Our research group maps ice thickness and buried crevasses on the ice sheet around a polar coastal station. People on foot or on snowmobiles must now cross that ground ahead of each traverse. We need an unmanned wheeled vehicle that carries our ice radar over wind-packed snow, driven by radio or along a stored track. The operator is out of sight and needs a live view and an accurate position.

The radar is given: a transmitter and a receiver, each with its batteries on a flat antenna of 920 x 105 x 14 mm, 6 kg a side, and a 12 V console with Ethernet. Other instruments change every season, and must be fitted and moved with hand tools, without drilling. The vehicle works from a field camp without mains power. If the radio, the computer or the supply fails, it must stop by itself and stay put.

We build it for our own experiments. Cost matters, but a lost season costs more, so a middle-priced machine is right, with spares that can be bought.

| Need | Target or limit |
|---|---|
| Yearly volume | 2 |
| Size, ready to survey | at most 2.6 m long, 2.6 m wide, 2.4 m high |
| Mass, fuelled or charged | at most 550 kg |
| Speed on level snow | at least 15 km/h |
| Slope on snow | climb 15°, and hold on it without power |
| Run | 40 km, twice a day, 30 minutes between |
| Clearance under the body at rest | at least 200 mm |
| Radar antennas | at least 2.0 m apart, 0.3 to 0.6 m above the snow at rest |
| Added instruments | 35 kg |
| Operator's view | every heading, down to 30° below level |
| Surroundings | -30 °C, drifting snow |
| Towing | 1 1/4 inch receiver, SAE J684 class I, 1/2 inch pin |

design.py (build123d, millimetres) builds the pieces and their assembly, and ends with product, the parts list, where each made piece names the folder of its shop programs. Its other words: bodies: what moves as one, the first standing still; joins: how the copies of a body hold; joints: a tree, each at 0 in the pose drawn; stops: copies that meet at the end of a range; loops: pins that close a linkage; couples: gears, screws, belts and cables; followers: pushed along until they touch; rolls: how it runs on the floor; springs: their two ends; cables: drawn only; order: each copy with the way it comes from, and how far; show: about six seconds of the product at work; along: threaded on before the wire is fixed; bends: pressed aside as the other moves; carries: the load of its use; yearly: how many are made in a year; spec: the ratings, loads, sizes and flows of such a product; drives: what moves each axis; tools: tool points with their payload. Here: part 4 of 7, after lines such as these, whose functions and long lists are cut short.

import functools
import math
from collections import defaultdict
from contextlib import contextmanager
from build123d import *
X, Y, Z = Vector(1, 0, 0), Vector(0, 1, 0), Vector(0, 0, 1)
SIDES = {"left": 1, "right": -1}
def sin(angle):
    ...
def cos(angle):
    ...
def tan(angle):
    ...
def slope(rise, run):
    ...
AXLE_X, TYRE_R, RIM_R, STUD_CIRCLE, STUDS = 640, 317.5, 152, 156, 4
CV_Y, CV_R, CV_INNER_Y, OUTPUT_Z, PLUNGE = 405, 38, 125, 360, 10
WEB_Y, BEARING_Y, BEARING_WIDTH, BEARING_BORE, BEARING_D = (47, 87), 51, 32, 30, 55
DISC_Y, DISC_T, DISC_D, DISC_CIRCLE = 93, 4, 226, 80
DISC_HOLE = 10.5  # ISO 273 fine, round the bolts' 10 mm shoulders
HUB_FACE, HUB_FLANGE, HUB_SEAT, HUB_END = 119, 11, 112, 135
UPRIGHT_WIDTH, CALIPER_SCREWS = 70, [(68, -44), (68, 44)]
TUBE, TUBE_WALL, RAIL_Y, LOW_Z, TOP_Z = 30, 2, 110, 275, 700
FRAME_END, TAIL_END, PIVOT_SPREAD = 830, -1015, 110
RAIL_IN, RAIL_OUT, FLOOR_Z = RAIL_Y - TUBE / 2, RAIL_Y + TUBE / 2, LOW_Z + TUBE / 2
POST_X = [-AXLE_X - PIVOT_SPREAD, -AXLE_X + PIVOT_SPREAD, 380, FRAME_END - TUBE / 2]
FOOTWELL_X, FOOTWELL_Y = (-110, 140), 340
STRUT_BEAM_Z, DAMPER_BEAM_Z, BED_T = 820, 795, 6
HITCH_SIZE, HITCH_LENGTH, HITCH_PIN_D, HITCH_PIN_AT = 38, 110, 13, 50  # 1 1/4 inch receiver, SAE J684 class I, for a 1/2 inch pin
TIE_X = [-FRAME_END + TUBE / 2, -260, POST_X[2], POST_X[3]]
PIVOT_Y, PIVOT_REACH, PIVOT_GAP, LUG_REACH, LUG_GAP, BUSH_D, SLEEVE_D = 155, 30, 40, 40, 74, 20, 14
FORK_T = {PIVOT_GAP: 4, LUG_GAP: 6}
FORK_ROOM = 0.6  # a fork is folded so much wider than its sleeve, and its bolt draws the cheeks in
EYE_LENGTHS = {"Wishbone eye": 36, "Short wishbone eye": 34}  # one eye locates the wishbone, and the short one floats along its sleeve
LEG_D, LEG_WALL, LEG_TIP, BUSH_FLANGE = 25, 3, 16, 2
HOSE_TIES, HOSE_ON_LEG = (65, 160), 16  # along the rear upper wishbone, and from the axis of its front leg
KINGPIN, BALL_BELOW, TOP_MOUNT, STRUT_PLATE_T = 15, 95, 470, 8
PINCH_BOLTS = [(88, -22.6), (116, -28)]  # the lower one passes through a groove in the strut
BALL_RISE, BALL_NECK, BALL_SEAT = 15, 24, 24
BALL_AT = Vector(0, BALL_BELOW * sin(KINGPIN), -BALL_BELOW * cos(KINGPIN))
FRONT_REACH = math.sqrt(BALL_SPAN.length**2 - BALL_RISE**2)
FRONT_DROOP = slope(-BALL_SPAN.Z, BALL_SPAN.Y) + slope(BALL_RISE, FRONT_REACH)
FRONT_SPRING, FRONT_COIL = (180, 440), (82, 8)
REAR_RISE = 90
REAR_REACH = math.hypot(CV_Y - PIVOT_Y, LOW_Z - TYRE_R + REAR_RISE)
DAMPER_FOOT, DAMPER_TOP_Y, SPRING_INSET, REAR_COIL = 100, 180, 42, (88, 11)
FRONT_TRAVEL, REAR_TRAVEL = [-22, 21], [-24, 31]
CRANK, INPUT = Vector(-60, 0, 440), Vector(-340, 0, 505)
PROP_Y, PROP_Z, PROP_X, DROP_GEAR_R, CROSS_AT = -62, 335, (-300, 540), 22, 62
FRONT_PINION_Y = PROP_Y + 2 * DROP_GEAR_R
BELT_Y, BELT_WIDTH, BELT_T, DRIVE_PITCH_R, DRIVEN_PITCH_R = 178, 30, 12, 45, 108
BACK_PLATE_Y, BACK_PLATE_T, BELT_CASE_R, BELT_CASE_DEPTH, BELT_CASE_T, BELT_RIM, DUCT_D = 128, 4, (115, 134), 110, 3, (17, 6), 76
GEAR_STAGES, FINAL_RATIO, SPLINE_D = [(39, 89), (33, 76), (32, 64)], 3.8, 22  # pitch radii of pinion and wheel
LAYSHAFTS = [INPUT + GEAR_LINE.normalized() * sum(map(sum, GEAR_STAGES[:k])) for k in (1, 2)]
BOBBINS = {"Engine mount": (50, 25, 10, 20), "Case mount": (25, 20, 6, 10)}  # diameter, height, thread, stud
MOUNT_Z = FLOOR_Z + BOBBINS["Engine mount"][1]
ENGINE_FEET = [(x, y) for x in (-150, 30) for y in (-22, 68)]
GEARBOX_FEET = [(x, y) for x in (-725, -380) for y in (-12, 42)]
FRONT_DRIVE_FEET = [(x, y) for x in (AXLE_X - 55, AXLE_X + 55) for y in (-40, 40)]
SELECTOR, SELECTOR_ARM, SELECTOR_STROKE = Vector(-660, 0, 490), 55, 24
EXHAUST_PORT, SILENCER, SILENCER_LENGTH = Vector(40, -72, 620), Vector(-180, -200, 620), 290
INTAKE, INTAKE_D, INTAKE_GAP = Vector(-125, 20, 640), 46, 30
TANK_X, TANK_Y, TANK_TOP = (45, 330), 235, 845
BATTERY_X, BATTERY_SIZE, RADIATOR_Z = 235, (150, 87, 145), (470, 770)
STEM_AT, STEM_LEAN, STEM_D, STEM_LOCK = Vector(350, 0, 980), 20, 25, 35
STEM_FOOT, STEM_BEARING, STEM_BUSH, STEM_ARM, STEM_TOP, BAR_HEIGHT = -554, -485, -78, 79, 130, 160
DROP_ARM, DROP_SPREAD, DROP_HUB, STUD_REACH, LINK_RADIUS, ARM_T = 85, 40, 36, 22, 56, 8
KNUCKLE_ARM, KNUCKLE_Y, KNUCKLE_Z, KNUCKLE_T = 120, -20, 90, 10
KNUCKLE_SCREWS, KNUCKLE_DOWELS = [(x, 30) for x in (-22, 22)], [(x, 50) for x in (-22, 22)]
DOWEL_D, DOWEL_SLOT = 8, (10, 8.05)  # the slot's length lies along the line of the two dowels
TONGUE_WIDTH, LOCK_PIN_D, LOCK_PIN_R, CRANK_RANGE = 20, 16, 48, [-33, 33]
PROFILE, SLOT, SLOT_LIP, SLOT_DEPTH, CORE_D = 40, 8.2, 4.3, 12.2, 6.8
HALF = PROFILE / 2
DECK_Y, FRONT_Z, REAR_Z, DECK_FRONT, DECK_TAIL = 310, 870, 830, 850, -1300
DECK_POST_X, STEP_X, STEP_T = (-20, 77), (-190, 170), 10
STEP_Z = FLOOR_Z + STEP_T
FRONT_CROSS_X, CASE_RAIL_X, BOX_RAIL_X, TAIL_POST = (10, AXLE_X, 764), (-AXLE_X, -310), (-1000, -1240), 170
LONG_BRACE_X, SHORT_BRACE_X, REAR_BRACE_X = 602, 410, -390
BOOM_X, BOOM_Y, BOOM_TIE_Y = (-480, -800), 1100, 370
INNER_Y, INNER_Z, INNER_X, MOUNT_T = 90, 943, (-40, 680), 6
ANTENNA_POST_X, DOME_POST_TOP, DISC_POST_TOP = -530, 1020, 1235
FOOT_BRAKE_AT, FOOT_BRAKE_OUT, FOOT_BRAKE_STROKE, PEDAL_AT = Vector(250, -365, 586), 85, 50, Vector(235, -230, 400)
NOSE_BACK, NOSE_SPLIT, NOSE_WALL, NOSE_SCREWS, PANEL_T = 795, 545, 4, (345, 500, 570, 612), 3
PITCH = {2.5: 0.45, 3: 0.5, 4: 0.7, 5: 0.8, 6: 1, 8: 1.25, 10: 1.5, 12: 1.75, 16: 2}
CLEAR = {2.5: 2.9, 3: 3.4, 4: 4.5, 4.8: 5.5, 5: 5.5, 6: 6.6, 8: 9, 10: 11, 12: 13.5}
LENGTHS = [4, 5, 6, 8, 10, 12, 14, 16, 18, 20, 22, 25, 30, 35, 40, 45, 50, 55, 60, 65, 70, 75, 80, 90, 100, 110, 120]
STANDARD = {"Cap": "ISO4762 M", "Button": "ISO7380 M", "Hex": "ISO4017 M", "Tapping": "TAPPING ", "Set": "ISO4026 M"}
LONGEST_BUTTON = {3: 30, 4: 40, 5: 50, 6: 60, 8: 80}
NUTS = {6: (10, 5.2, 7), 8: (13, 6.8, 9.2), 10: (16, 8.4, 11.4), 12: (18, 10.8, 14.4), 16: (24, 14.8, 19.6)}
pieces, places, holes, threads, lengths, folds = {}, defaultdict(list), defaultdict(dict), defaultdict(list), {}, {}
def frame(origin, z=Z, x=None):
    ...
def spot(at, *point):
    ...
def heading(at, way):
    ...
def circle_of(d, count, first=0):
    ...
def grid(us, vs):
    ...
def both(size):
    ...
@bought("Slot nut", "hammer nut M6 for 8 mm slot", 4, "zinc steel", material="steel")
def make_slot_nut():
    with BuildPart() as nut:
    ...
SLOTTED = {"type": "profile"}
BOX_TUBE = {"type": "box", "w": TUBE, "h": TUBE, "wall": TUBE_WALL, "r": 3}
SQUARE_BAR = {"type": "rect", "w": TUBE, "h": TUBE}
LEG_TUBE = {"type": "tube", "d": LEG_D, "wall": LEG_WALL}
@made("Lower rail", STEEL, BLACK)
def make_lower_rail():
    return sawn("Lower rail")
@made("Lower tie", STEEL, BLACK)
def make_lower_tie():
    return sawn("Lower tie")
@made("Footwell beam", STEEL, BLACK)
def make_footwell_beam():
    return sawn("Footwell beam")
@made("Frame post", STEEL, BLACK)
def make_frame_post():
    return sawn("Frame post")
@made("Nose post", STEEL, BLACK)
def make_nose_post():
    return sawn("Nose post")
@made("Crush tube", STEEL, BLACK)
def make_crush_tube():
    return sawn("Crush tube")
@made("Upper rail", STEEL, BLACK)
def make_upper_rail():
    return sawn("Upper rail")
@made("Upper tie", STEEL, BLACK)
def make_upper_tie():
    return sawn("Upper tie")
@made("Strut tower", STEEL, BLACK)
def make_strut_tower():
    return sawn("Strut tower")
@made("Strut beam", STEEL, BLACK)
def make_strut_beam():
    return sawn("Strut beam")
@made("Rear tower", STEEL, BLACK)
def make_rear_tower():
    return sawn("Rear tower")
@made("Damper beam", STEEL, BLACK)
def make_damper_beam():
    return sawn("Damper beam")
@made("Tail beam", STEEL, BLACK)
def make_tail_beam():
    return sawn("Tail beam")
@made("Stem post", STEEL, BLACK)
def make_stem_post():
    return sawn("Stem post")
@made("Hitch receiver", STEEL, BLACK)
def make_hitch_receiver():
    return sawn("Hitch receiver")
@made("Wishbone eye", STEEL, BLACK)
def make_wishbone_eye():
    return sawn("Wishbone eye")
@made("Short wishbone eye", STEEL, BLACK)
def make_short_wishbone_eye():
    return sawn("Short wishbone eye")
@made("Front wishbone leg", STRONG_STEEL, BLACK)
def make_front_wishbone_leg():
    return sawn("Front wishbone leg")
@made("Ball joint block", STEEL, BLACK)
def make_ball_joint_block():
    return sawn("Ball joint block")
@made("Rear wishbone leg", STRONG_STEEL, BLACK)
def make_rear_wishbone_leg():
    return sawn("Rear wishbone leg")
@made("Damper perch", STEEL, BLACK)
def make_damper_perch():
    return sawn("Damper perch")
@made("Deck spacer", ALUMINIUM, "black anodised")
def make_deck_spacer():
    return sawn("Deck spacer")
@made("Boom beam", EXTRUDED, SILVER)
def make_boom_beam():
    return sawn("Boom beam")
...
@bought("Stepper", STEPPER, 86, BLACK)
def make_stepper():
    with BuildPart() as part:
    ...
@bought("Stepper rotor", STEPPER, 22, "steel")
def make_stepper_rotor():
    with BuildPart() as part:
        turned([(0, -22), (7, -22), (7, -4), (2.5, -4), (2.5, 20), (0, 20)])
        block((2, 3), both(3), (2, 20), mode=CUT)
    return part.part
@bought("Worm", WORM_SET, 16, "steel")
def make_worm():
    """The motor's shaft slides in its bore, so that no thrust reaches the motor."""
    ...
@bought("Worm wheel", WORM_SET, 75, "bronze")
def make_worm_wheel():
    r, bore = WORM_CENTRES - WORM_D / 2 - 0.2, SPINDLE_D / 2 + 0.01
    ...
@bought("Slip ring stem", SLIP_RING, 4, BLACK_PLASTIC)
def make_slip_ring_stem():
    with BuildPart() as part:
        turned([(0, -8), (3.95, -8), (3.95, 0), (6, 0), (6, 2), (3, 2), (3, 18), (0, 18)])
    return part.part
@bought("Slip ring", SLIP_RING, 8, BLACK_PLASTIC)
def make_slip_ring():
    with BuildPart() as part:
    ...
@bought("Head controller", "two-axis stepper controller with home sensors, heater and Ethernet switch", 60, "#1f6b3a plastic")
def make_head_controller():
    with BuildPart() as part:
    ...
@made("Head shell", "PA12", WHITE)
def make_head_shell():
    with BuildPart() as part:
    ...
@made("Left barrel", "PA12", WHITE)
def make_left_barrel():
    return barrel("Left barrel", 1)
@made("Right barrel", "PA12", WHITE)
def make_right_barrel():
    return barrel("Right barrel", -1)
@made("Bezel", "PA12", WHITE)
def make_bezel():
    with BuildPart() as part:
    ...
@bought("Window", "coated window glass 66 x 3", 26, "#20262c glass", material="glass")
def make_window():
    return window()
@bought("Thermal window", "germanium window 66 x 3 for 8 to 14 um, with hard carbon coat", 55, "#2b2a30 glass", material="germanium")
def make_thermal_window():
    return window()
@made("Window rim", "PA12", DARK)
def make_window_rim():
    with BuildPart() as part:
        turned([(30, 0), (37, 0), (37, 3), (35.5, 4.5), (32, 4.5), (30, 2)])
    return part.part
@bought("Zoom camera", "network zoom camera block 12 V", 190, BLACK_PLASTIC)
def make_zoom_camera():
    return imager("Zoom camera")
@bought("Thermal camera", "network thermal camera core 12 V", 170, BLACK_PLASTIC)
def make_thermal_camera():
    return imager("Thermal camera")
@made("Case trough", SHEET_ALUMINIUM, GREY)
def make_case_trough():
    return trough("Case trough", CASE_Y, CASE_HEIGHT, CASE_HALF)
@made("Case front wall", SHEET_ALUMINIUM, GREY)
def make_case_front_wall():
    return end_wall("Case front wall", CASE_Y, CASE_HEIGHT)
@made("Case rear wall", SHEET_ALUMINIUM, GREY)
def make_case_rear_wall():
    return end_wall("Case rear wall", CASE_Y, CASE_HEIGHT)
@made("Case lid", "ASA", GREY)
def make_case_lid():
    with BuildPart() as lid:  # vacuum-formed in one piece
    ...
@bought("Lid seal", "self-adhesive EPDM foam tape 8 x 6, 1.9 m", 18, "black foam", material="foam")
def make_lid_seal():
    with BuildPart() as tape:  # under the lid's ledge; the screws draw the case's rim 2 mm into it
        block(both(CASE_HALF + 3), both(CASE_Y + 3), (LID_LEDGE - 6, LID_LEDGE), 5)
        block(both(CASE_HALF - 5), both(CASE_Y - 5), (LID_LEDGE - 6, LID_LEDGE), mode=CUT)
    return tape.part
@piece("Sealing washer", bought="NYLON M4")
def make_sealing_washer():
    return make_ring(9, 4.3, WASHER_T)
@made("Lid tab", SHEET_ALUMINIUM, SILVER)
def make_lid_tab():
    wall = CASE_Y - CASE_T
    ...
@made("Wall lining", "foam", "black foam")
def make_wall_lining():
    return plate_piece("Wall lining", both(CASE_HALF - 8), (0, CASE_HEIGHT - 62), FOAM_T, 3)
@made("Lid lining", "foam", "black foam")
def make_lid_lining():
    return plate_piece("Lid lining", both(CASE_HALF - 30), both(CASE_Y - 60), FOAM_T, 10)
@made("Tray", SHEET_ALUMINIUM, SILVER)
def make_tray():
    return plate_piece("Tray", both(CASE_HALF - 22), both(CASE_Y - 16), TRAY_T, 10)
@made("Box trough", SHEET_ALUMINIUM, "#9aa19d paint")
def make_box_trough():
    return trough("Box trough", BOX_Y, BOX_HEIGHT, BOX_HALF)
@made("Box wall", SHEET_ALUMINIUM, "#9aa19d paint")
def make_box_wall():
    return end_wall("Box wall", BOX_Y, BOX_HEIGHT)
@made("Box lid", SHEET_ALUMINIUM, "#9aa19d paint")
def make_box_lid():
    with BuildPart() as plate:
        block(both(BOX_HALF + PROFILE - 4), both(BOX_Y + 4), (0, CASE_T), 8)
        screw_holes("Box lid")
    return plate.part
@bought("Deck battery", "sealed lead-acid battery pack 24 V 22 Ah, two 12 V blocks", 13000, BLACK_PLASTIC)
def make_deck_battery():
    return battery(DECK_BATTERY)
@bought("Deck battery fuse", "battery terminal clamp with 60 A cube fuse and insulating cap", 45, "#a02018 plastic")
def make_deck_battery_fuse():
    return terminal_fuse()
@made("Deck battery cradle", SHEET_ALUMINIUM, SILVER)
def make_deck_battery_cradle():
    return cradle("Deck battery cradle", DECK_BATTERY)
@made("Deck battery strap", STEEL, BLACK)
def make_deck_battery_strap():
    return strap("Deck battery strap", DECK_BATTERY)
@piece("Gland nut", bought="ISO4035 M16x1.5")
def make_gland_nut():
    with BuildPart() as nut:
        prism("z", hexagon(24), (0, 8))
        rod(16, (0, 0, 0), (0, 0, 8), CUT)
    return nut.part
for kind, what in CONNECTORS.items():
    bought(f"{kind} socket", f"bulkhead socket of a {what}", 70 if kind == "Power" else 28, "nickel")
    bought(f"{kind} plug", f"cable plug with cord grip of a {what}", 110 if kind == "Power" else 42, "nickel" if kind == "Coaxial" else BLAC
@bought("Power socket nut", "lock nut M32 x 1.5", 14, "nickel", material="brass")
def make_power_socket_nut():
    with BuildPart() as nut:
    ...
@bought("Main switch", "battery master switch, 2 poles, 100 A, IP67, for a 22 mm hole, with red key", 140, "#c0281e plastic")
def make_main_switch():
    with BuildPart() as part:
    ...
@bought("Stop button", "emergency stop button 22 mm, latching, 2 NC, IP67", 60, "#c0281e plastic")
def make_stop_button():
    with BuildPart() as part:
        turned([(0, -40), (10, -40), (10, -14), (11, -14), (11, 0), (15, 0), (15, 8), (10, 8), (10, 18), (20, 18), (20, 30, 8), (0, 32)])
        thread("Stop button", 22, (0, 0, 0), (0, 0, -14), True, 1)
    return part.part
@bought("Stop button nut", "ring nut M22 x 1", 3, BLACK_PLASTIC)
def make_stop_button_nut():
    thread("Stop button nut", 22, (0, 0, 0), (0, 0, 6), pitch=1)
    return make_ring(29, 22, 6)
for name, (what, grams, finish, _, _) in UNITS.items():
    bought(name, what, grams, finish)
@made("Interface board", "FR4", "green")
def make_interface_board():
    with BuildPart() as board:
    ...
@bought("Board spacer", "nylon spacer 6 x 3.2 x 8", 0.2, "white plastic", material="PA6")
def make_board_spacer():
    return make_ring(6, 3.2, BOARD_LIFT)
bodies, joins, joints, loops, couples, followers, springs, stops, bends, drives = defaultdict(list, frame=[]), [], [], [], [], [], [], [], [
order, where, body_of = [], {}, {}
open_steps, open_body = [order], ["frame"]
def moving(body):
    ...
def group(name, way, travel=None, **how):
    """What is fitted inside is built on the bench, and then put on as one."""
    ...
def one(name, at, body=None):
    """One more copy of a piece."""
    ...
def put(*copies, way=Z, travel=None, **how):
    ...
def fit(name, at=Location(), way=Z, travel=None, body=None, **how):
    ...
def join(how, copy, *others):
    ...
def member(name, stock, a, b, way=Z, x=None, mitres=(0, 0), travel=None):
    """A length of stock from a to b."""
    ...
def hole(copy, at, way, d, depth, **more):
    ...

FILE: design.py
def standard(kind, d, length):
    name = f"{kind} screw {'M' * (kind != 'Tapping')}{d}x{length}"
    pieces[name] = {"bought": f"{STANDARD[kind]}{d}x{length}"}
    return name


def lock_nut(d, at, way, body=None, travel=None):
    pieces[f"Lock nut M{d}"] = {"bought": f"ISO7040 M{d}"}
    return fit(f"Lock nut M{d}", frame(at, way), way, travel or 2 * d, body)


def screws(kind, d, points, way, through, grip, into=None, wall=None, bite=None, aside=None, clear=None):
    """Screws whose heads bear at the points. They pass through copies that are grip thick in all, and go into a nut, a slot nut
    ("into": the way the slot runs), or a copy: blind, or right through its wall. Set screws, and all machine screws without a lock nut, get threadlocker."""
    way, body, names = Vector(way).normalized(), body_of[through[0]] if through else open_body[-1], []
    bite = bite or (NUTS[d][2] + 1 if into is None else 7 if isinstance(into, Vector) else min(wall or 99, 1.5 * d))
    length = next(n for n in (LENGTHS if kind != "Tapping" else (9.5, 13, 16, 19, 25, 32, 38, 45)) if n >= grip + bite - 0.01)
    kind = "Cap" if kind == "Button" and length > LONGEST_BUTTON[d] else kind
    for point in map(Vector, points):
        names.append(one(standard(kind, d, length), frame(point, -way), body))
        for copy in through:
            hole(copy, point, way, clear or CLEAR[d], grip)
        if isinstance(into, str) and kind == "Tapping":
            hole(into, point + way * grip, way, 3.8, wall or length - grip + 2)
        elif isinstance(into, str):
            depth = wall or length - grip + 2 * PITCH[d]
            hole(into, point + way * grip, way, d, depth, tap=True, core=wall or depth + 2 * PITCH[d])
    put(*names, **({"path": [tuple(Vector(move)) for move in (-way * (length + 2), *aside)]} if aside else {"way": -way, "travel": length + 2}))
    return names


def bolts(kind, d, points, way, through, grip, **how):
    screws(kind, d, points, way, through, grip, **how)
    for point in points:
        lock_nut(d, Vector(point) + Vector(way) * grip, way, body_of[through[0]])


def set_screw(d, length, tip, way, copy, wall, travel=None):
    """Its tip bears at the point, and it sits in the copy's wall."""
    way = Vector(way).normalized()
    fit(standard("Set", d, length), frame(tip - way * length, -way), -way, travel or wall + 2, body_of[copy])
    hole(copy, tip - way * wall, way, d, wall + 1, tap=True, core=wall + 1)


def slot_nuts(points, out, along):
    """Hammer nuts, dropped into a slot and given a quarter turn."""
    for point in points:
        fit("Slot nut", frame(point, out, Vector(along).cross(out)), out, 12, turn={"at": tuple(Vector(point)), "axis": tuple(out), "angle": 90})


def on_slots(name, at, points, out, along, grip, kind="Button", **how):
    """A piece that is screwed onto the slots of the profile under the points."""
    slot_nuts(points, out, along)
    copy = fit(name, at, how.pop("way", out), **how)
    screws(kind, 6, [Vector(p) + out * grip for p in points], -out, [copy], grip, Vector(along))
    return copy


def joint(name, kind, on, moves, at, axis, span=None, **more):
    joints.append({"name": name, "type": kind, "on": on, "moves": moves, "at": tuple(Vector(at)), "axis": tuple(Vector(axis)), **({"range": span} if span else {}), **more})


def loop(a, b, at, axis=Z, **more):
    loops.append({"between": [a, b], "at": tuple(Vector(at)), "axis": tuple(Vector(axis)), **more})


def drive(name, by, rated, peak, speed, **more):
    drives.append({"joint": name, "by": list(by), "rated": rated, "peak": peak, "speed": speed, **more})


STEM = Pos(STEM_AT) * Rot(0, -STEM_LEAN, 0)
STEM_UP, DRIVEN_WHEEL = heading(STEM, Z), "rear right"
CORNERS = [(axle, side, s, Pos(x, 0, 0) * Rot(0, 0, 90 - 90 * s)) for axle, x in (("front", AXLE_X), ("rear", -AXLE_X)) for side, s in SIDES.items()]

# The chassis, MAG welded in a jig
TOP_IN, TOP_OUT = TOP_Z - TUBE / 2, TOP_Z + TUBE / 2
lower_rails = {s: member("Lower rail", BOX_TUBE, (-FRAME_END, s * RAIL_Y, LOW_Z), (FRAME_END, s * RAIL_Y, LOW_Z)) for s in (1, -1)}
lower_ties = {}
for x in TIE_X:
    lower_ties[x] = member("Lower tie", BOX_TUBE, (x, -RAIL_IN, LOW_Z), (x, RAIL_IN, LOW_Z))
    join("weld", lower_ties[x], *lower_rails.values())
beds = {name: fit(name) for name in ("Engine bed", "Gearbox bed", "Front drive bed", "Battery bed")}
for bed in beds.values():
    join("weld", bed, *lower_rails.values())
footwell_beams, posts, upper_rails, towers = {}, {}, {}, {}
for s in (1, -1):
    for x in FOOTWELL_X:
        footwell_beams[s, x] = member("Footwell beam", BOX_TUBE, (x, s * RAIL_OUT, LOW_Z), (x, s * FOOTWELL_Y, LOW_Z), x=X * s)
        join("weld", footwell_beams[s, x], lower_rails[s])
    for x in POST_X:
        posts[s, x] = member("Nose post" if x == POST_X[3] else "Frame post", BOX_TUBE, (x, s * RAIL_Y, FLOOR_Z), (x, s * RAIL_Y, TOP_IN), x=X * s)
        join("weld", posts[s, x], lower_rails[s])
PEDAL_BOLTS = [(FOOTWELL_X[1], PEDAL_AT.Y + dy) for dy in (62, -10)]
for x, y in PEDAL_BOLTS + grid(FOOTWELL_X, both(DECK_Y)):  # slid in from the open end, so that the bolts through these tubes come tight
    ends = [(x, y, LOW_Z + dz) for dz in both(TUBE / 2 - TUBE_WALL)]
    member("Crush tube", {"type": "tube", "d": 12, "wall": 1.5}, *ends, Y * math.copysign(1, y), travel=FOOTWELL_Y - abs(y) + 20)
stem_plate = fit("Stem bearing plate", STEM * Pos(0, 0, STEM_BEARING), X, 200)
join("weld", stem_plate, posts[1, POST_X[2]], posts[-1, POST_X[2]])
lock_pins, pin_angle = {}, STEM_LOCK + math.degrees(math.asin((TONGUE_WIDTH + LOCK_PIN_D) / 2 / LOCK_PIN_R))
for s in (1, -1):
    ends = [spot(STEM, LOCK_PIN_R * cos(pin_angle), s * LOCK_PIN_R * sin(pin_angle), h) for h in (STEM_FOOT + DROP_HUB, STEM_BEARING - BED_T)]
    lock_pins[s] = member("Lock pin", {"type": "round", "d": LOCK_PIN_D}, *ends, -STEM_UP)
join("weld", stem_plate, *lock_pins.values())
for s in (1, -1):
    upper_rails[s] = member("Upper rail", BOX_TUBE, (TAIL_END, s * RAIL_Y, TOP_Z), (FRAME_END, s * RAIL_Y, TOP_Z))
    join("weld", upper_rails[s], *(posts[s, x] for x in POST_X))
for x in (TAIL_END + TUBE / 2, -460, POST_X[3]):
    join("weld", member("Upper tie", BOX_TUBE, (x, -RAIL_IN, TOP_Z), (x, RAIL_IN, TOP_Z)), *upper_rails.values())
beams = {}
for axle, name, x, z, half in (("front", "Strut", AXLE_X, STRUT_BEAM_Z, 325), ("rear", "Damper", -AXLE_X, DAMPER_BEAM_Z, 290), ("tail", "Tail", BOX_RAIL_X[0], DAMPER_BEAM_Z, 180)):
    for s in (1, -1):
        towers[axle, s] = member("Strut tower" if axle == "front" else "Rear tower", BOX_TUBE, (x, s * RAIL_Y, TOP_OUT), (x, s * RAIL_Y, z - TUBE / 2), x=X * s)
        join("weld", towers[axle, s], upper_rails[s])
    beams[axle] = member(f"{name} beam", SQUARE_BAR, (x, -half, z), (x, half, z))
    join("weld", beams[axle], towers[axle, 1], towers[axle, -1])
strut_plates = {s: fit("Strut plate", corner * Pos(TOP_MOUNT_AT + Z * TOP_MOUNT_HEIGHT), -Z) for axle, _, s, corner in CORNERS if axle == "front"}
join("weld", beams["front"], *strut_plates.values())
stem_posts = []
for s in (1, -1):
    top = spot(STEM, 0, s * RAIL_Y, STEM_BUSH - BED_T)
    stem_posts.append(member("Stem post", BOX_TUBE, top - STEM_UP * ((top.Z - TOP_OUT) / STEM_UP.Z), top, x=X, mitres=(-STEM_LEAN, 0)))
    join("weld", stem_posts[-1], upper_rails[s])
bush_plate = fit("Stem bush plate", STEM * Pos(0, 0, STEM_BUSH), STEM_UP)
join("weld", bush_plate, *stem_posts)
hitch_mouth = Vector(-FRAME_END - HITCH_LENGTH, 0, LOW_Z + 4)
hitch = member("Hitch receiver", {"type": "box", "w": HITCH_SIZE, "h": HITCH_SIZE, "wall": 3, "r": 4.5}, hitch_mouth, hitch_mouth + X * HITCH_LENGTH, -X)
hole(hitch, hitch_mouth + Vector(HITCH_PIN_AT, -HITCH_SIZE / 2, 0), Y, HITCH_PIN_D, HITCH_SIZE)
join("weld", hitch, lower_ties[TIE_X[0]])
for s in (1, -1):
    join("weld", fit("Chain eye", Pos(-FRAME_END, s * RAIL_Y, FLOOR_Z)), lower_rails[s])
selector_plate = fit("Selector plate", Pos(POST_X[0] - TUBE / 2, 0, SELECTOR.Z + 22), -X)
join("weld", selector_plate, posts[1, POST_X[0]], posts[-1, POST_X[0]])
for axle, side, s, corner in CORNERS:
    for dx in both(PIVOT_SPREAD):
        for z in (LOW_Z, LOW_Z + 2 * REAR_RISE)[: 1 + (axle == "rear")]:
            at = corner * frame((dx, PIVOT_Y, z), Y)
            join("weld", fit("Pivot fork", at, Y * s), lower_rails[s] if z == LOW_Z else posts[s, round(at.position.X)])
    if axle == "rear":
        join("weld", fit("Pivot fork", corner * frame(DAMPER_EYES[1], -Z), -Z), beams[axle])

# Gearbox, front drive and engine
ALONG_AXLE = Location(Plane(origin=(0, 0, 0), x_dir=X, z_dir=Y))


def rubber_mount(name, at, way):
    """Screwed in by its stud; gives its nut."""
    parts = [one(f"{name} nut", at), one(name, at), one(f"{name} stud", at)]
    put(*parts, way=way, travel=BOBBINS[name][3] + 2)
    return parts[0]


def rubber_feet(case, feet):
    for x, y in feet:
        hole(case, Vector(x, y, MOUNT_Z), Z, 10, 23, tap=True, core=26)
    return [rubber_mount("Engine mount", Pos(x, y, FLOOR_Z), -Z) for x, y in feet]


def bolt_down(nuts, bed):
    for nut in nuts:
        screws("Hex", 10, [where[nut].position - Z * BED_T], Z, [beds[bed]], BED_T, nut, bite=8)


with group("gearbox", None, path=[(0, 0, 3), (330, 0, 0), (0, 400, 0)]):
    gearbox = one("Gearbox", Location())
    gearbox_input = one("Gearbox input", Pos(INPUT) * ALONG_AXLE, "gearbox input")
    outputs = {"rear": one("Rear output", Pos(-AXLE_X, 0, OUTPUT_Z) * ALONG_AXLE, "rear output")}
    gearbox_pinion = one("Gearbox pinion", frame((PROP_X[0], PROP_Y, PROP_Z), X), "propeller shaft")
    selector_lever = one("Selector lever", Pos(SELECTOR), "selector lever")
    layshafts = [one(name, Pos(at) * ALONG_AXLE, name.lower()) for name, at in zip(("First layshaft", "Second layshaft"), LAYSHAFTS)]
    put(gearbox, gearbox_input, *layshafts, outputs["rear"], gearbox_pinion, selector_lever)
    feet = rubber_feet(gearbox, GEARBOX_FEET)
bolt_down(feet, "Gearbox bed")
with moving("propeller shaft"):
    ends = [frame((x, PROP_Y, PROP_Z), way) for x, way in zip(PROP_X, (X, -X))]
    put(one("Propeller shaft", ends[0] * Pos(0, 0, CROSS_AT)), *(one("Propeller yoke", at) for at in ends), *(one("Propeller cross", at * Pos(0, 0, CROSS_AT)) for at in ends), way=X, travel=1200)
front_drive = one("Front drive", Location())
outputs["front"] = one("Front output", Pos(AXLE_X, 0, OUTPUT_Z) * ALONG_AXLE, "front output")
front_input = one("Front input", frame((PROP_X[1], PROP_Y, PROP_Z), X), "propeller shaft")
front_pinion = one("Front pinion", frame((PROP_X[1], FRONT_PINION_Y, PROP_Z), X), "front pinion")
put(front_drive, outputs["front"], front_input, front_pinion, way=X, travel=350)
screws("Hex", 10, [(x, y, FLOOR_Z - BED_T) for x, y in FRONT_DRIVE_FEET], Z, [beds["Front drive bed"]], BED_T, front_drive)
with group("engine", Y, 400):
    engine, crankshaft = one("Engine", Location()), one("Crankshaft", Pos(CRANK) * ALONG_AXLE, "crankshaft")
    put(engine, crankshaft)
    feet = rubber_feet(engine, ENGINE_FEET)
bolt_down(feet, "Engine bed")
for name, at, axis in (("rear output", (-AXLE_X, 0, OUTPUT_Z), Y), ("second layshaft", LAYSHAFTS[1], Y), ("first layshaft", LAYSHAFTS[0], Y), ("gearbox input", INPUT, Y),
                       ("crankshaft", CRANK, Y), ("propeller shaft", (0, PROP_Y, PROP_Z), X), ("front pinion", (PROP_X[1], FRONT_PINION_Y, PROP_Z), X), ("front output", (AXLE_X, 0, OUTPUT_Z), Y)):
    joint(name, "hinge", "frame", name, at, axis)

# Side panels, before the suspension hides their screws
splash_panels = {}
for s in (1, -1):
    at = Pos(0, s * (RAIL_OUT + PANEL_T / 2) - PANEL_T / 2, 0)
    panel, splash_panels[s] = fit("Rear panel", at, Y * s, 250), fit("Splash panel", at, path=[(0, s * 100, 0), (0, 0, -20), (0, s * 150, 0)])
    for copy, post, x, heights in ((panel, posts[s, POST_X[0]], POST_X[0], PANEL_SCREWS), (panel, posts[s, POST_X[1]], POST_X[1], PANEL_SCREWS),
                                   (splash_panels[s], posts[s, POST_X[2]], POST_X[2], PANEL_SCREWS), (splash_panels[s], towers["front", s], AXLE_X, (TOWER_SCREW,))):
        screws("Tapping", 4.8, [(x, s * (RAIL_OUT + PANEL_T), z) for z in heights], -Y * s, [copy], PANEL_T, post, wall=TUBE_WALL, bite=9)


def pivot_bolt(at, gap, body, aside=()):
    """An M10 bolt through a fork, along the x of its place."""
    along, half = heading(at, X), (gap + FORK_ROOM) / 2 + FORK_T[gap]
    length = next(n for n in LENGTHS if n >= 2 * half + NUTS[10][2] + 2)
    fit(standard("Hex", 10, length), frame(spot(at, half, 0, 0), along), body=body, path=[tuple(move) for move in (along * (length + 2), *aside)])
    lock_nut(10, spot(at, -half, 0, 0), -along, body)


def bushed(eye, at, kind, holder):
    """Two bushes pressed into an eye, and the sleeve that the body "holder" clamps."""
    along, half = heading(at, X), (UPRIGHT_WIDTH if kind == "Upright" else EYE_LENGTHS[eye.rpartition("-")[0]]) / 2
    for out in (along, -along):
        join("press", fit("Pivot bush", frame(at.position + out * half, out), out, 80), eye)
    fit(f"{kind} sleeve", frame(at.position, along), along, 80, holder)


def leg_splay(reach):
    return slope(PIVOT_SPREAD - LEG_TIP, reach - TUBE / 2)


def wishbone(at, leg_name, reach):
    """Two eyes and two legs that end at y = reach of their place; gives the eyes and the legs."""
    eyes, legs, splay = [], [], leg_splay(reach)
    for k, (eye_name, length) in zip((1, -1), EYE_LENGTHS.items()):
        ends = [spot(at, k * PIVOT_SPREAD + dx, 0, 0) for dx in both(length / 2)]
        eyes.append(member(eye_name, SQUARE_BAR, *ends, x=heading(at, Y)))
        hole(eyes[-1], ends[0], heading(at, X), BUSH_D, length, ream=True)
        legs.append(member(leg_name, LEG_TUBE, spot(at, k * PIVOT_SPREAD, TUBE / 2, 0), spot(at, k * LEG_TIP, reach, 0), heading(at, Z), heading(at, X * k), (-splay, -splay)))
        join("weld", legs[-1], eyes[-1])
    return eyes, legs


def on_front_leg(corner, s, y):
    """A place on the front leg of the rear upper wishbone: z runs along the leg, and x toward the brake hose."""
    splay = leg_splay(REAR_REACH - LUG_REACH)
    return corner * UPPER_ARM * frame((s * (PIVOT_SPREAD - (y - TUBE / 2) * tan(splay)), y, 0), (-s * sin(splay), cos(splay), 0), (s * cos(splay), sin(splay), 1))


def half_shaft(name, axle, corner):
    inner, outer = spot(corner, 0, CV_INNER_Y, OUTPUT_Z), spot(corner, 0, CV_Y, TYRE_R)
    out, along = heading(corner, Y), (outer - inner).normalized()
    cup, snap_ring = (one(part, frame(inner, -out), f"{axle} output") for part in ("Inner CV joint", "Stub ring"))
    stub = one("Outer CV joint", frame(outer, out), f"{name} wheel")
    cages = [one("CV cage", frame(at, along), f"{name} {end} cage") for end, at in (("inner", inner), ("outer", outer))]
    with moving(f"{name} shaft"):
        shaft, boots = one("Half-shaft", frame(inner, along)), [one("CV boot", frame(inner, along)), one("CV boot", frame(outer, -along))]
    with group(f"{name} half-shaft", out, 120):
        put(cup, stub, *cages, shaft, *boots)
        put(snap_ring, way=-out, travel=10)
    join("snap", snap_ring, cup, outputs[axle])
    bends.append([boots[0], cup])
    return inner, outer, along


def cv_joints(name, axle, inner, outer, along):
    joint(f"{name} inner CV", "turn-slide", f"{axle} output", f"{name} inner cage", inner, Y, {"slide": list(both(PLUNGE)), "turn": [-30, 30]}, about=tuple(X))
    joint(f"{name} shaft", "hinge", f"{name} inner cage", f"{name} shaft", inner, X.cross(along), [-30, 30])
    joint(f"{name} outer CV", "hinge", f"{name} shaft", f"{name} outer cage", outer, X.cross(along), [-40, 40])
    if name == DRIVEN_WHEEL:
        for dx in both(25):
            loop(f"{name} outer cage", f"{name} wheel", outer + X * dx, X, type="ball")
    else:
        loop(f"{name} outer cage", f"{name} wheel", outer, X)


def hub_unit(name, axle, s, upright, at):
    """Bearing, hub, disc and caliper on an upright."""
    axis, out, wheel = at * ALONG_AXLE, Y * s, f"{name} wheel"
    rings = one("Wheel bearing outer ring", axis * Pos(0, 0, BEARING_Y)), one("Wheel bearing inner ring", axis * Pos(0, 0, BEARING_Y), wheel)
    put(*rings, way=out)
    join("press", rings[0], upright)
    join("snap", fit("Circlip", axis * Pos(0, 0, BEARING_Y + BEARING_WIDTH), out, 20), upright)
    with moving(wheel), group(f"{name} hub", out, 80):
        hub = fit(f"{axle.title()} hub", axis, out)
        screws("Hex", 10, [spot(axis, u, v, HUB_FACE - HUB_FLANGE) for u, v in circle_of(STUD_CIRCLE, STUDS)], out, [], 0, hub, wall=HUB_FLANGE, bite=30)  # wheel studs
        disc = fit("Brake disc", axis * Pos(0, 0, DISC_Y), -out)
        seats = [spot(axis, u, v, DISC_Y) for u, v in circle_of(DISC_CIRCLE, 4, 45)]
        for seat in seats:  # with threadlocker, at 30 N m; their clamp carries the braking torque, and their shoulders back it up
            hole(disc, seat, out, DISC_HOLE, DISC_T)
            hole(hub, seat + out * DISC_T, out, 10.1, DISC_BOLT[0] - DISC_T + 1, counterbore=True)
            hole(hub, seat + out * DISC_T, out, 8, HUB_SEAT + 4 - DISC_Y - DISC_T, tap=True, core=HUB_SEAT + 4 - DISC_Y - DISC_T)
        put(*(one("Disc bolt", frame(seat, -out)) for seat in seats), way=-out, travel=22)
    join("press", rings[1], hub)
    caliper = fit("Caliper", at * Rot(0, 90 - 90 * s, 0), X, 80)
    screws("Cap", 8, [spot(at, s * (UPRIGHT_WIDTH / 2 + 10), y, z) for y, z in CALIPER_SCREWS], -X, [caliper], 10, upright, bite=14)
    return hub


# The wheel's load moves it against its spring, and it droops into hollows in the snow
SPRUNG = {"holds_by": "load"}
pieces["Axle washer"], pieces["Dowel 8x20"] = {"bought": "ISO7089 M16"}, {"bought": "ISO2338 8x20"}
hubs, steering_arms = {}, {}
for axle, side, s, corner in CORNERS:
    name, out, at = f"{axle} {side}", Y * s, corner * Pos(0, CV_Y, TYRE_R)
    shaft_places = half_shaft(name, axle, corner)
    strut_at, kingpin = at * frame((0, 0, 0), STRUT_AXIS), heading(at, STRUT_AXIS)
    with moving(f"{name} upright"), group(f"{name} upright", out, 200):
        upright = fit(f"{axle.title()} upright", at, out)
        hubs[name] = hub_unit(name, axle, s, upright, at)
        if axle == "rear":
            for level, z in (("lower", -REAR_RISE), ("upper", REAR_RISE)):
                bushed(upright, at * Pos(0, 0, z), "Upright", f"{name} {level} arm")
        else:
            with group(f"{name} strut", kingpin, 80):
                mount = one("Strut mount", corner * Pos(TOP_MOUNT_AT), "frame")
                strut = [one("Strut", strut_at), one("Strut rod", strut_at, f"{name} strut rod")]
                put(*strut, mount)
                spring = fit("Front spring", strut_at * Pos(0, 0, FRONT_SPRING[0]), -kingpin, 400, f"{name} strut rod")
                fit("Spring seat", strut_at * Pos(0, 0, FRONT_SPRING[0]), -kingpin, 130)
            bolts("Cap", 8, [spot(at, -s * UPRIGHT_WIDTH / 2, *on_axis(*place)) for place in PINCH_BOLTS], X, [upright], UPRIGHT_WIDTH)
            join("clamp", upright, strut[0])
            dowels = [spot(at, x, y, KNUCKLE_Z) for x, y in KNUCKLE_DOWELS]
            for point in dowels:
                hole(upright, point, -Z, DOWEL_D, 16, ream=True)
                join("press", fit("Dowel 8x20", Pos(point - Z * 12), Z, 30), upright)
            steering_arms[s] = fit("Steering arm", frame(spot(at, 0, 0, KNUCKLE_Z + KNUCKLE_T * (s < 0)), Z * s), Z, 14)
            hole(steering_arms[s], dowels[s < 0], Z, DOWEL_D, KNUCKLE_T, ream=True)
            screws("Cap", 10, [spot(at, x, y, KNUCKLE_Z + KNUCKLE_T) for x, y in KNUCKLE_SCREWS], -Z, [steering_arms[s]], KNUCKLE_T, upright, bite=20)
    with moving(f"{name} wheel"):
        fit("Axle washer", frame(spot(at, 0, HUB_SEAT, 0), out), out, 30)
        lock_nut(16, spot(at, 0, HUB_SEAT + 3, 0), out)
        join("press", fit("Hub cap", at * ALONG_AXLE, out, 30), hubs[name])
    if axle == "front":
        screws("Button", 8, [spot(where[strut_plates[s]], x, y, STRUT_PLATE_T) for x, y in TOP_MOUNT_SCREWS], -Z, [strut_plates[s]], STRUT_PLATE_T, mount)
        arm_at, ball_at = corner * Pos(0, PIVOT_Y, LOW_Z) * Rot(-FRONT_DROOP, 0, 0), spot(at, BALL_AT)
        with moving(f"{name} arm"), group(f"{name} arm", -Z, 80):
            eyes, legs = wishbone(arm_at, "Front wishbone leg", FRONT_REACH - TUBE / 2)
            tip = member("Ball joint block", SQUARE_BAR, spot(arm_at, -38, FRONT_REACH, 0), spot(arm_at, 38, FRONT_REACH, 0), heading(arm_at, Y), heading(arm_at, Y))
            hole(tip, spot(arm_at, 0, FRONT_REACH, TUBE / 2), heading(arm_at, -Z), BALL_SEAT, TUBE, ream=True)
            join("weld", tip, *legs)
            for eye, dx in zip(eyes, both(-PIVOT_SPREAD)):
                bushed(eye, arm_at * Pos(dx, 0, 0), "Pivot", "frame")
            seat = one("Ball joint", arm_at * Pos(0, FRONT_REACH, BALL_RISE))
            put(seat, one("Ball joint stud", Pos(ball_at), f"{name} upright"), way=heading(arm_at, Z))
            join("press", seat, tip)
        hole(upright, ball_at + Z * BALL_NECK, Z, 12, 22, tap=True, core=22)
        for dx in both(PIVOT_SPREAD):
            pivot_bolt(arm_at * Pos(dx, 0, 0) * Rot(0, 0, 180 * (dx < 0)), PIVOT_GAP, "frame")
        joint(f"{name} suspension", "hinge", "frame", f"{name} arm", arm_at.position, X * s, FRONT_TRAVEL, **SPRUNG)
        joint(f"{name} ball joint", "ball", f"{name} arm", f"{name} upright", ball_at, kingpin, {"tilt": [-25, 25], "lean": [-25, 25], "turn": [-35, 35]})
        joint(f"{name} strut", "slide", f"{name} upright", f"{name} strut rod", spot(strut_at, 0, 0, STRUT_TUBE[1]), kingpin, [math.floor(STRUT_ENDS[1]), math.ceil(STRUT_ENDS[0])])
        stops.extend({"joint": f"{name} suspension", "at": angle, "between": strut} for angle in FRONT_TRAVEL)
        loop("frame", f"{name} strut rod", where[mount].position, kingpin, type="ball")
        springs.append({"copy": spring, "from": [f"{name} upright", tuple(spot(strut_at, 0, 0, FRONT_SPRING[0]))], "to": [f"{name} strut rod", tuple(spot(strut_at, 0, 0, FRONT_SPRING[1]))]})
    else:
        for level, arm_at in (("lower", corner * Pos(0, 0, -2 * REAR_RISE) * UPPER_ARM), ("upper", corner * UPPER_ARM)):
            with moving(f"{name} {level} arm"), group(f"{name} {level} arm", -Z if level == "lower" else Z, 60):
                eyes, legs = wishbone(arm_at, "Rear wishbone leg", REAR_REACH - LUG_REACH)
                join("weld", fit("Upright fork", arm_at * frame((0, REAR_REACH, 0), Y), heading(arm_at, Y)), *legs)
                if level == "upper":
                    splay = leg_splay(REAR_REACH - LUG_REACH)
                    half = PIVOT_SPREAD - (DAMPER_FOOT - TUBE / 2) * tan(splay) - LEG_D / 2 / cos(splay)
                    perch = member("Damper perch", SQUARE_BAR, *(spot(arm_at, x, DAMPER_FOOT, 0) for x in both(half)), heading(arm_at, Z), heading(arm_at, Y), (splay, -splay))
                    join("weld", perch, *legs, fit("Pivot fork", arm_at * Pos(0, DAMPER_FOOT, TUBE / 2 + PIVOT_REACH), heading(arm_at, Z)))
                for eye, dx in zip(eyes, both(-PIVOT_SPREAD)):
                    bushed(eye, arm_at * Pos(dx, 0, 0), "Pivot", "frame")
            for dx in both(PIVOT_SPREAD):
                pivot_bolt(arm_at * Pos(dx, 0, 0) * Rot(0, 0, 180 * (dx > 0)), PIVOT_GAP, "frame", (Z * 120, out * 500) if level == "upper" else ())
            pivot_bolt(arm_at * Pos(0, REAR_REACH, 0), LUG_GAP, f"{name} {level} arm")
        for y in HOSE_TIES:
            join("tie", fit("Hose tie", on_front_leg(corner, s, y), body=f"{name} upper arm", in_place="tied"), legs[s < 0])
        foot, top = (spot(corner, eye) for eye in DAMPER_EYES)
        along = (top - foot).normalized()
        with group(f"{name} damper", out, 150):
            damper = [one("Damper", frame(foot, along), f"{name} damper"), one("Damper rod", frame(top, -along), f"{name} damper rod")]
            put(*damper)
            spring = fit("Rear spring", frame(foot + along * SPRING_INSET, along), -along, 300, "frame")
            fit("Spring seat", frame(foot + along * SPRING_INSET, along), -along, 80, f"{name} damper")
        pivot_bolt(Pos(foot), PIVOT_GAP, f"{name} upper arm")
        pivot_bolt(Pos(top), PIVOT_GAP, "frame")
        joint(f"{name} suspension", "hinge", "frame", f"{name} lower arm", spot(corner, 0, PIVOT_Y, LOW_Z), X * s, REAR_TRAVEL, **SPRUNG)
        stops.extend({"joint": f"{name} suspension", "at": angle, "between": damper} for angle in REAR_TRAVEL)
        joint(f"{name} upright", "hinge", f"{name} lower arm", f"{name} upright", spot(at, 0, 0, -REAR_RISE), X * s, [-REAR_TRAVEL[1], -REAR_TRAVEL[0]])
        joint(f"{name} upper arm", "hinge", "frame", f"{name} upper arm", arm_at.position, X * s, REAR_TRAVEL)
        joint(f"{name} damper eye", "hinge", f"{name} upper arm", f"{name} damper", foot, X * s, [-35, 35])
        joint(f"{name} damper", "slide", f"{name} damper", f"{name} damper rod", top, along, [math.floor(DAMPER_ENDS[1]), math.ceil(DAMPER_ENDS[0])])
        loop(f"{name} upper arm", f"{name} upright", spot(at, 0, 0, REAR_RISE), X)
        loop("frame", f"{name} damper rod", top, X)
        springs.append({"copy": spring, "from": [f"{name} damper", tuple(foot + along * SPRING_INSET)], "to": [f"{name} damper rod", tuple(top - along * SPRING_INSET)]})
    joint(f"{name} wheel", "hinge", f"{name} upright", f"{name} wheel", at.position, Y)
    cv_joints(name, axle, *shaft_places)
holes["Front hub"].update(holes["Rear hub"])

# The belt transmission. The blower drives 150 m3/h through the case from a snorkel under the deck, and its pressure keeps snow out of the seams.
with group("belt case", Y, 120):
    back_plate = fit("Belt back plate", BELT_CASE * Pos(0, BACK_PLATE_Y, 0))
    walls = [fit(f"Belt case {part}", BELT_CASE * Pos(0, BELT_WALL_Y, 0) * Rot(turn, 0, 0), Y) for part, turn in (("roof", 0), ("floor", 180))]
    lid_at = BELT_CASE * Pos(0, BELT_LID_Y, 0)
    belt_rim = fit("Belt case rim", lid_at, Y)
    for wall in walls:
        join("weld", wall, back_plate, belt_rim)
    ducts = [where[walls[0]] * on_belt_wall(x, BELT_CASE_T + DUCT_STUB) for x in DUCT_X]
    stubs = [member("Duct stub", {"type": "tube", "d": DUCT_D, "wall": 3}, spot(at, 0, 0, -DUCT_STUB), at.position) for at in ducts]
    join("weld", walls[0], *stubs)
for centre, case, d in ((CRANK, engine, 140), (INPUT, gearbox, 104)):  # with threadlocker, at 22 N m; their grip passes the axle's reaction from gearbox to engine
    screws("Button", 8, [centre + Vector(u, BACK_PLATE_Y + BACK_PLATE_T, v) for u, v in circle_of(d, 6, 90)], -Y, [back_plate], BACK_PLATE_T, case)
pulleys = {}
for name, centre, shaft in (("Drive pulley", CRANK, crankshaft), ("Driven pulley", INPUT, gearbox_input)):
    pulleys[name] = fit(name, Pos(centre + Y * BELT_Y) * ALONG_AXLE, Y, 120, body_of[shaft])
    screws("Hex", 10, [centre + Y * (BELT_Y + 52)], -Y, [pulleys[name]], 7, shaft, bite=20)
belt = fit("Drive belt", in_place="wound")
belt_lids = {1: fit("Front belt lid", lid_at, Y, 20)}
with group("rear belt lid", Y, 20):
    belt_lids[-1] = fit("Rear belt lid", lid_at)
    join("weld", belt_lids[-1], fit("Belt lid strip", lid_at, Y))
lid_screws = [spot(lid_at, x, BELT_CASE_T, z) for x, z, _ in belt_case_outline(9.5)]
for dx, k in grid(both(30), (1, -1)):
    x, _, z = on_belt_wall(BELT_SPLIT + dx, 9.5).position
    lid_screws.append(spot(lid_at, x, BELT_CASE_T, k * z))
for k, copy in belt_lids.items():  # hexagon heads, which a ring spanner reaches behind the deck's posts
    screws("Hex", 6, [p for p in lid_screws if (spot(lid_at.inverse(), p).X - BELT_SPLIT) * k > 0], -Y, [copy], BELT_CASE_T, belt_rim, wall=BELT_RIM[1])
blower = fit("Belt blower", ducts[0], heading(ducts[0], Z), 30)
join("clamp", blower, stubs[0])
for at, seat in ((ducts[0] * Pos(0, 0, BLOWER_LENGTH), blower), (ducts[1], stubs[1])):
    join("clamp", fit("Snorkel", at, heading(at, Z), 30), seat)


def geared(follower, driver, ratio):
    """Two copies of one bought gear set."""
    couples.append({"follows": body_of[follower], "drive": body_of[driver], "ratio": ratio, "between": [follower, driver], "unit": True})


train = [gearbox_input, *layshafts, outputs["rear"]]
for stage in (2, 1, 0):
    geared(train[stage], train[stage + 1], -GEAR_STAGES[stage][1] / GEAR_STAGES[stage][0])
couples.append({"follows": "crankshaft", "drive": "gearbox input", "between": [pulleys["Drive pulley"], pulleys["Driven pulley"]], "belt": belt})
geared(gearbox_pinion, outputs["rear"], -FINAL_RATIO)
geared(front_pinion, front_input, -1)
geared(outputs["front"], front_pinion, 1 / FINAL_RATIO)
drive("rear output", (engine, crankshaft), 760, 950, 1000, brake=True)

# Selector actuator, battery, exhaust, air box, tank, brake pedal and radiator
selector_at = frame((POST_X[0] - TUBE / 2 - BED_T, SELECTOR_ARM, SELECTOR.Z + 22), X, Z)
selector_case, selector_rod = one("Selector actuator", selector_at), one("Selector rod", selector_at, "selector")
put(selector_case, selector_rod, way=-X, travel=250)
screws("Cap", 5, [spot(selector_at, u, v, BED_T) for u, v in ((16, 14), (-16, -14))], -X, [selector_plate], BED_T, selector_case)
selector_pin = spot(selector_at, 6, 0, SELECTOR_REACH)
fit(standard("Cap", 6, 25), Pos(selector_pin), Z, 30, "selector")
hole(selector_rod, selector_pin, -Z, 6, 12, tap=True, core=12)
joint("selector", "slide", "frame", "selector", selector_at.position, X, list(both(SELECTOR_STROKE)))
joint("selector lever", "hinge", "frame", "selector lever", SELECTOR, Z, [-24, 24])
loop("selector lever", "selector", selector_pin - Z * 23, Z, type="slot", along=tuple(Y))
drive("selector", (selector_case, selector_rod), 300, 450, 30)


def fused_battery(name, at, size, way, travel=None, **how):
    with group(name.lower(), way, travel, **how):
        copy = fit(name, at)
        join("clamp", fit(f"{name} fuse", at * Pos(terminal(size, 1))), copy)
        join("glue", fit("Strap pad", at * Pos(0, 0, size[2])), copy)


starter_at = Pos(BATTERY_X, 4, FLOOR_Z)
battery_cradle = fit("Starter battery cradle", starter_at, Y, 300)
fused_battery("Starter battery", starter_at, BATTERY_SIZE, None, path=[(0, 0, 10), (0, 300, 0)])
battery_strap = fit("Starter battery strap", starter_at, Z, 180)
screws("Cap", 6, [spot(starter_at, dx, 0, CRADLE_T + 2) for dx in both(BATTERY_STRAP_FOOT)], -Z, [battery_strap, battery_cradle], CRADLE_T + 2, beds["Battery bed"], wall=BED_T, aside=[(0, 500, 0)])
fit("Exhaust gasket", frame(EXHAUST_PATH[0], Y), -Y, 30)
with group("exhaust", -Y, 80):
    exhaust_pipe, exhaust_flange = fit("Exhaust pipe"), fit("Exhaust flange", frame(EXHAUST_PORT, -Y), Y)
    join("weld", exhaust_pipe, exhaust_flange, fit("Exhaust bellows", frame(EXHAUST_PATH[-1], -X), -X, 30))

screws("Cap", 8, [EXHAUST_PORT + Vector(dx, -6, 0) for dx in both(31)], Y, [exhaust_flange], 6, engine, aside=[(0, 0, 35), (0, -500, 0)])
silencer = fit("Silencer", path=[(-BELLOWS_SPIGOT - 4, 0, 0), (0, -300, 0)])
screws("Tapping", 4.8, [(SILENCER.X - dx, -RAIL_OUT - 4, TOP_Z) for dx in SILENCER_SCREWS], Y, [silencer], 4, upper_rails[-1], wall=TUBE_WALL, bite=9)
heat_shield = fit("Heat shield", frame((EXHAUST_PORT.X - 20, -RAIL_OUT, TOP_Z), Z, -Y), -Y, 200)
screws("Tapping", 4.8, [(EXHAUST_PORT.X + dx, -RAIL_OUT - 1.5, TOP_Z) for dx in (-100, 60)], Y, [heat_shield], 1.5, upper_rails[-1], wall=TUBE_WALL, bite=9)
intake_boot = fit("Intake boot", frame(INTAKE, -X, Z), -X, CUFF + 2)
air_box = fit("Air box", path=[(1 - CUFF, 0, 0), (0, 0, 200)])
join("clamp", intake_boot, engine, air_box)
fuel_tank = fit("Fuel tank", path=[(0, 0, 40), (-40, 0, 0), (0, 0, 200)])
for s in (1, -1):
    screws("Tapping", 4.8, [(-280, s * RAIL_Y, TOP_OUT + 6)], -Z, [air_box], 6, upper_rails[s], wall=TUBE_WALL, bite=9)
    screws("Tapping", 4.8, [(x, s * RAIL_Y, TOP_OUT + 5) for x in (TANK_X[0] - 14, TANK_X[1] + 14)], -Z, [fuel_tank], 5, upper_rails[s], wall=TUBE_WALL, bite=8)
pedal_cylinder, pedal = one("Pedal master cylinder", Location()), one("Brake pedal", Location(), "brake pedal")
put(pedal_cylinder, pedal, way=-Y, travel=300)
bolts("Cap", 8, [(x, y, LOW_Z - TUBE / 2) for x, y in PEDAL_BOLTS], Z, [pedal_cylinder, footwell_beams[-1, FOOTWELL_X[1]]], 8 + TUBE)
SHUTTLE, REAR_TEE = (Vector(x, -RAIL_Y, TOP_IN - 20) for x in (AXLE_X + 110, 45 - AXLE_X))
for name, at in (("Shuttle valve", SHUTTLE), ("Brake tee", REAR_TEE)):
    copy = fit(name, Pos(at), path=[(0, 0, -20), (0, RAIL_Y, 0), (0, 0, 300)])
    screws("Tapping", 4.8, [at + X * 14], Z, [copy], 20, upper_rails[-1], wall=TUBE_WALL, bite=5, aside=[(0, RAIL_Y, 0), (0, 0, 300)])
radiator = fit("Radiator", way=X, travel=120)
for s in (1, -1):
    screws("Tapping", 4.8, [(FRAME_END + 3, s * RAIL_Y, z) for z in (530, 660)], -X, [radiator], 3, posts[s, POST_X[3]], wall=TUBE_WALL, bite=9)


def link(name, ends, stud_bodies, arms, ways):
    """A hexagon rod between two ball joints, whose studs point through the arms. One end has a left-hand thread:
    turning the rod sets its length by 4 mm at each end either way, and two jam nuts lock it."""
    along = (ends[1] - ends[0]).normalized()
    bar = member(name, {"type": "hex", "af": 19}, ends[0] + along * ROD_END_SET, ends[1] - along * ROD_END_SET)
    for end, k, stud_body, arm, stud in zip(ends, (1, -1), stud_bodies, arms, ways):
        inward, hand = along * k, "Left-hand " * (k < 0)
        hole(bar, end + inward * ROD_END_SET, inward, 12, 28, tap=True, core=32, left=k < 0)
        with group(f"{body_of[bar]} end {k}", -inward, 24):
            put(one(f"{hand}rod end".capitalize(), frame(end, stud - along * stud.dot(along), inward)), one("Rod end stud", frame(end, stud), stud_body))
            fit(f"{hand}jam nut".capitalize(), frame(end + inward * ROD_END_SET, -inward), inward, 30)
        hole(arm, end + stud * STUD_REACH, stud, 12.2, KNUCKLE_T)


# The stem's bearing and bush
stem_bearing, stem_ring = one("Stem bearing", STEM * Pos(0, 0, STEM_BEARING)), one("Stem bearing ring", STEM * Pos(0, 0, STEM_BEARING), "stem")
put(stem_bearing, stem_ring, way=STEM_UP)
bolts("Hex", 10, [spot(STEM, 0, y, STEM_BEARING + 13) for y in FLANGE_BOLTS], -STEM_UP, [stem_bearing, stem_plate], 13 + BED_T)
stem_bush = fit("Stem bush", STEM * Pos(0, 0, STEM_BUSH), STEM_UP)
bush_washers = [fit("Slot washer", STEM * Pos(0, y, STEM_BUSH + 20), STEM_UP) for y in both(32)]
for washer in bush_washers:
    screws("Cap", 6, [spot(where[washer], 0, 0, MOUNT_T)], -STEM_UP, [washer, stem_bush], MOUNT_T + 20, bush_plate, wall=BED_T)

# The deck, squared on a table. Ends are screwed through the profile that they meet into their own core.
def rail(name, a, b, way=Z, x=None, **more):
    return member(name, SLOTTED, a, b, way, x, **more)


def butt(end_of, at, way, through, grip=PROFILE):
    """An M8 screw through the copies, into the core of the profile that ends at the point. On a profile a thick washer carries its head across the slot."""
    head = Vector(at) - way * grip
    if lengths.get(through[0].rpartition("-")[0], [None])[0] is SLOTTED:
        fit("Clamping washer", frame(head, -way), -way, 10)
        head -= way * CLAMPING_WASHER_T
    screws("Button", 8, [head], way, through, (Vector(at) - head).length, end_of, bite=15)


def corner_bracket(at, out, away, foot_slot, back_slot, aside=None):
    """In the corner between a face that looks "out" and one that looks "away"."""
    faces = ((out, away, foot_slot), (away, out, back_slot))
    for normal, along, slot_way in faces:
        slot_nuts([at + along * HALF], normal, slot_way)
    bracket = fit("Corner bracket", frame(at, out, away), out * 3 + away)
    for normal, along, slot_way in faces:
        screws("Button", 6, [at + along * HALF + normal * 6], -normal, [bracket], 6, slot_way, aside=aside)


def through_profile(copy, at, out, grip, along):
    """An M6 screw through the profile into a slot nut, with a washer that bridges the slot under its head."""
    screws("Button", 6, [at + out * MOUNT_T], -out, [fit("Slot washer", frame(at, out), out), copy], grip + MOUNT_T, along)


def between(name, x, z, half, rails):
    copy = rail(name, (x, -half + HALF, z), (x, half - HALF, z))
    for s in (1, -1):
        butt(copy, (x, s * (half - HALF), z), -Y * s, [rails[s]])
    return copy


def brace(name, s, top_x, top_z, post_x):
    """At 45 degrees from under a rail to the face of a post, with a link over each mitre."""
    k = 1 if top_x > post_x else -1
    top, foot = Vector(top_x, s * DECK_Y, top_z), Vector(post_x, s * DECK_Y, top_z - abs(top_x - post_x))
    along = (top - foot).normalized()
    rail(name, foot, top, Y * s, Vector(-k, 0, 1), mitres=(45, -45))
    for end, square, run in ((top, -Z, -X * k), (foot, X * k, Z)):
        out = Y * s if k < 0 and end is foot else -Y * s  # the belt case stands close behind the rear brace's foot
        seat = end + out * HALF + run * LINK_HOLES[1]
        points = [seat + square * d for d in LINK_HOLES]
        slot_nuts(points[:1], out, run)
        slot_nuts(points[1:], out, along)
        copy = fit("Brace link", frame(seat, out, square), out, 20)
        screws("Button", 6, [p + out * LINK_T for p in points], -out, [copy], LINK_T, along)


DECK_SEATS = {"front": [(AXLE_X, y, FRONT_Z - HALF) for y in both(190)], "rear": [(-AXLE_X, y, REAR_Z - HALF) for y in both(250)], "tail": [(BOX_RAIL_X[0], y, REAR_Z - HALF) for y in both(160)]}
for x, y, z in DECK_SEATS["front"]:
    member("Deck spacer", {"type": "tube", "d": 25, "wall": 5}, (x, y, STRUT_BEAM_Z + TUBE / 2), (x, y, z))
with group("deck", Z, 900):
    booms = [rail("Boom beam", (BOOM_X[0], -BOOM_Y + 3 * HALF, REAR_Z), (BOOM_X[0], BOOM_Y - 3 * HALF, REAR_Z))]
    rear_rails, front_rails, ties, tail_rails, steps = {}, {}, {}, {}, {}
    for s in (1, -1):
        rear_rails[s] = rail("Rear rail", (BOOM_X[0] + HALF, s * DECK_Y, REAR_Z), (DECK_POST_X[0] + HALF, s * DECK_Y, REAR_Z))
        butt(rear_rails[s], (BOOM_X[0] + HALF, s * DECK_Y, REAR_Z), X, booms[:1])
        ties[s] = rail("Boom tie", (BOOM_X[1] + HALF, s * BOOM_TIE_Y, REAR_Z), (BOOM_X[0] - HALF, s * BOOM_TIE_Y, REAR_Z))
        butt(ties[s], (BOOM_X[0] - HALF, s * BOOM_TIE_Y, REAR_Z), -X, booms[:1])
    booms.append(rail("Boom beam", (BOOM_X[1], -BOOM_Y + 3 * HALF, REAR_Z), (BOOM_X[1], BOOM_Y - 3 * HALF, REAR_Z)))
    for s in (1, -1):
        y = s * DECK_Y
        butt(ties[s], (BOOM_X[1] + HALF, s * BOOM_TIE_Y, REAR_Z), X, booms[1:])
        tail_rails[s] = rail("Tail rail", (DECK_TAIL, y, REAR_Z), (BOOM_X[1] - HALF, y, REAR_Z))
        butt(tail_rails[s], (BOOM_X[1] - HALF, y, REAR_Z), -X, booms[1:])
        top = Vector(DECK_TAIL + HALF, y, REAR_Z - HALF)
        butt(rail("Tail post", top - Z * TAIL_POST, top, -Z), top, -Z, [tail_rails[s]])
        front_rails[s] = rail("Front rail", (DECK_POST_X[0] - HALF - 5, y, FRONT_Z), (DECK_FRONT - HALF, y, FRONT_Z))
        deck_posts = []
        for name, x, z, through in (("Rear post", DECK_POST_X[0], REAR_Z - HALF, [front_rails[s], rear_rails[s]]), ("Front post", DECK_POST_X[1], FRONT_Z - HALF, [front_rails[s]])):
            deck_posts.append(rail(name, (x, y, STEP_Z), (x, y, z), -Z))
            butt(deck_posts[-1], (x, y, z), -Z, through, FRONT_TOP - z)
        steps[s] = fit("Step", Pos(0, y, FLOOR_Z), -Z)
        for post, x in zip(deck_posts, DECK_POST_X):
            butt(post, (x, y, STEP_Z), Z, [steps[s]], STEP_T)
        for name, top in (("Disc post", DISC_POST_TOP), ("Dome post", DOME_POST_TOP))[s < 0 :][:1]:
            foot = Vector(ANTENNA_POST_X, s * BOOM_TIE_Y, REAR_TOP)
            butt(rail(name, foot, (foot.X, foot.Y, top)), foot, Z, [ties[s]])
    for x in FRONT_CROSS_X:
        between("Cross rail", x, FRONT_Z, DECK_Y, front_rails)
    between("Cross rail", CASE_RAIL_X[1], REAR_Z, DECK_Y, rear_rails)
    between("Case rail", CASE_RAIL_X[0], REAR_Z, BOOM_TIE_Y, ties)
    for x in BOX_RAIL_X:
        between("Cross rail", x, REAR_Z, DECK_Y, tail_rails)
    front_beam = rail("Front beam", (DECK_FRONT, -DECK_Y - HALF, FRONT_Z), (DECK_FRONT, DECK_Y + HALF, FRONT_Z), X)
    apron = fit("Apron", frame((DECK_FRONT + HALF, 0, FRONT_Z), X, Y), X)
    for s in (1, -1):
        butt(front_rails[s], (DECK_FRONT - HALF, s * DECK_Y, FRONT_Z), -X, [apron, front_beam], PROFILE + LINK_T)
        join("press", fit("End cap", frame((DECK_FRONT, s * (DECK_Y + HALF), FRONT_Z), Y * s), Y * s, 15), front_beam)
    slot_nuts(sum(DECK_SEATS.values(), []), -Z, Y)
for axle, seats in DECK_SEATS.items():
    under = where[beams[axle]].position.Z - TUBE / 2
    screws("Cap", 6, [(x, y, under) for x, y, _ in seats], Z, [beams[axle]], seats[0][2] - under, Y)
for s in (1, -1):
    for x in FOOTWELL_X:
        bolts("Button", 8, [(x, s * DECK_Y, LOW_Z - TUBE / 2)], Z, [footwell_beams[s, x], steps[s]], TUBE + STEP_T)
    brace("Long brace", s, LONG_BRACE_X, FRONT_Z - HALF, DECK_POST_X[1] + HALF)
    brace("Short brace", s, SHORT_BRACE_X, FRONT_Z - HALF, DECK_POST_X[1] + HALF)
    brace("Rear brace", s, REAR_BRACE_X, REAR_Z - HALF, DECK_POST_X[0] - HALF)

# The inner rails with the stand's posts
inner_rails, stand_posts = {}, {}
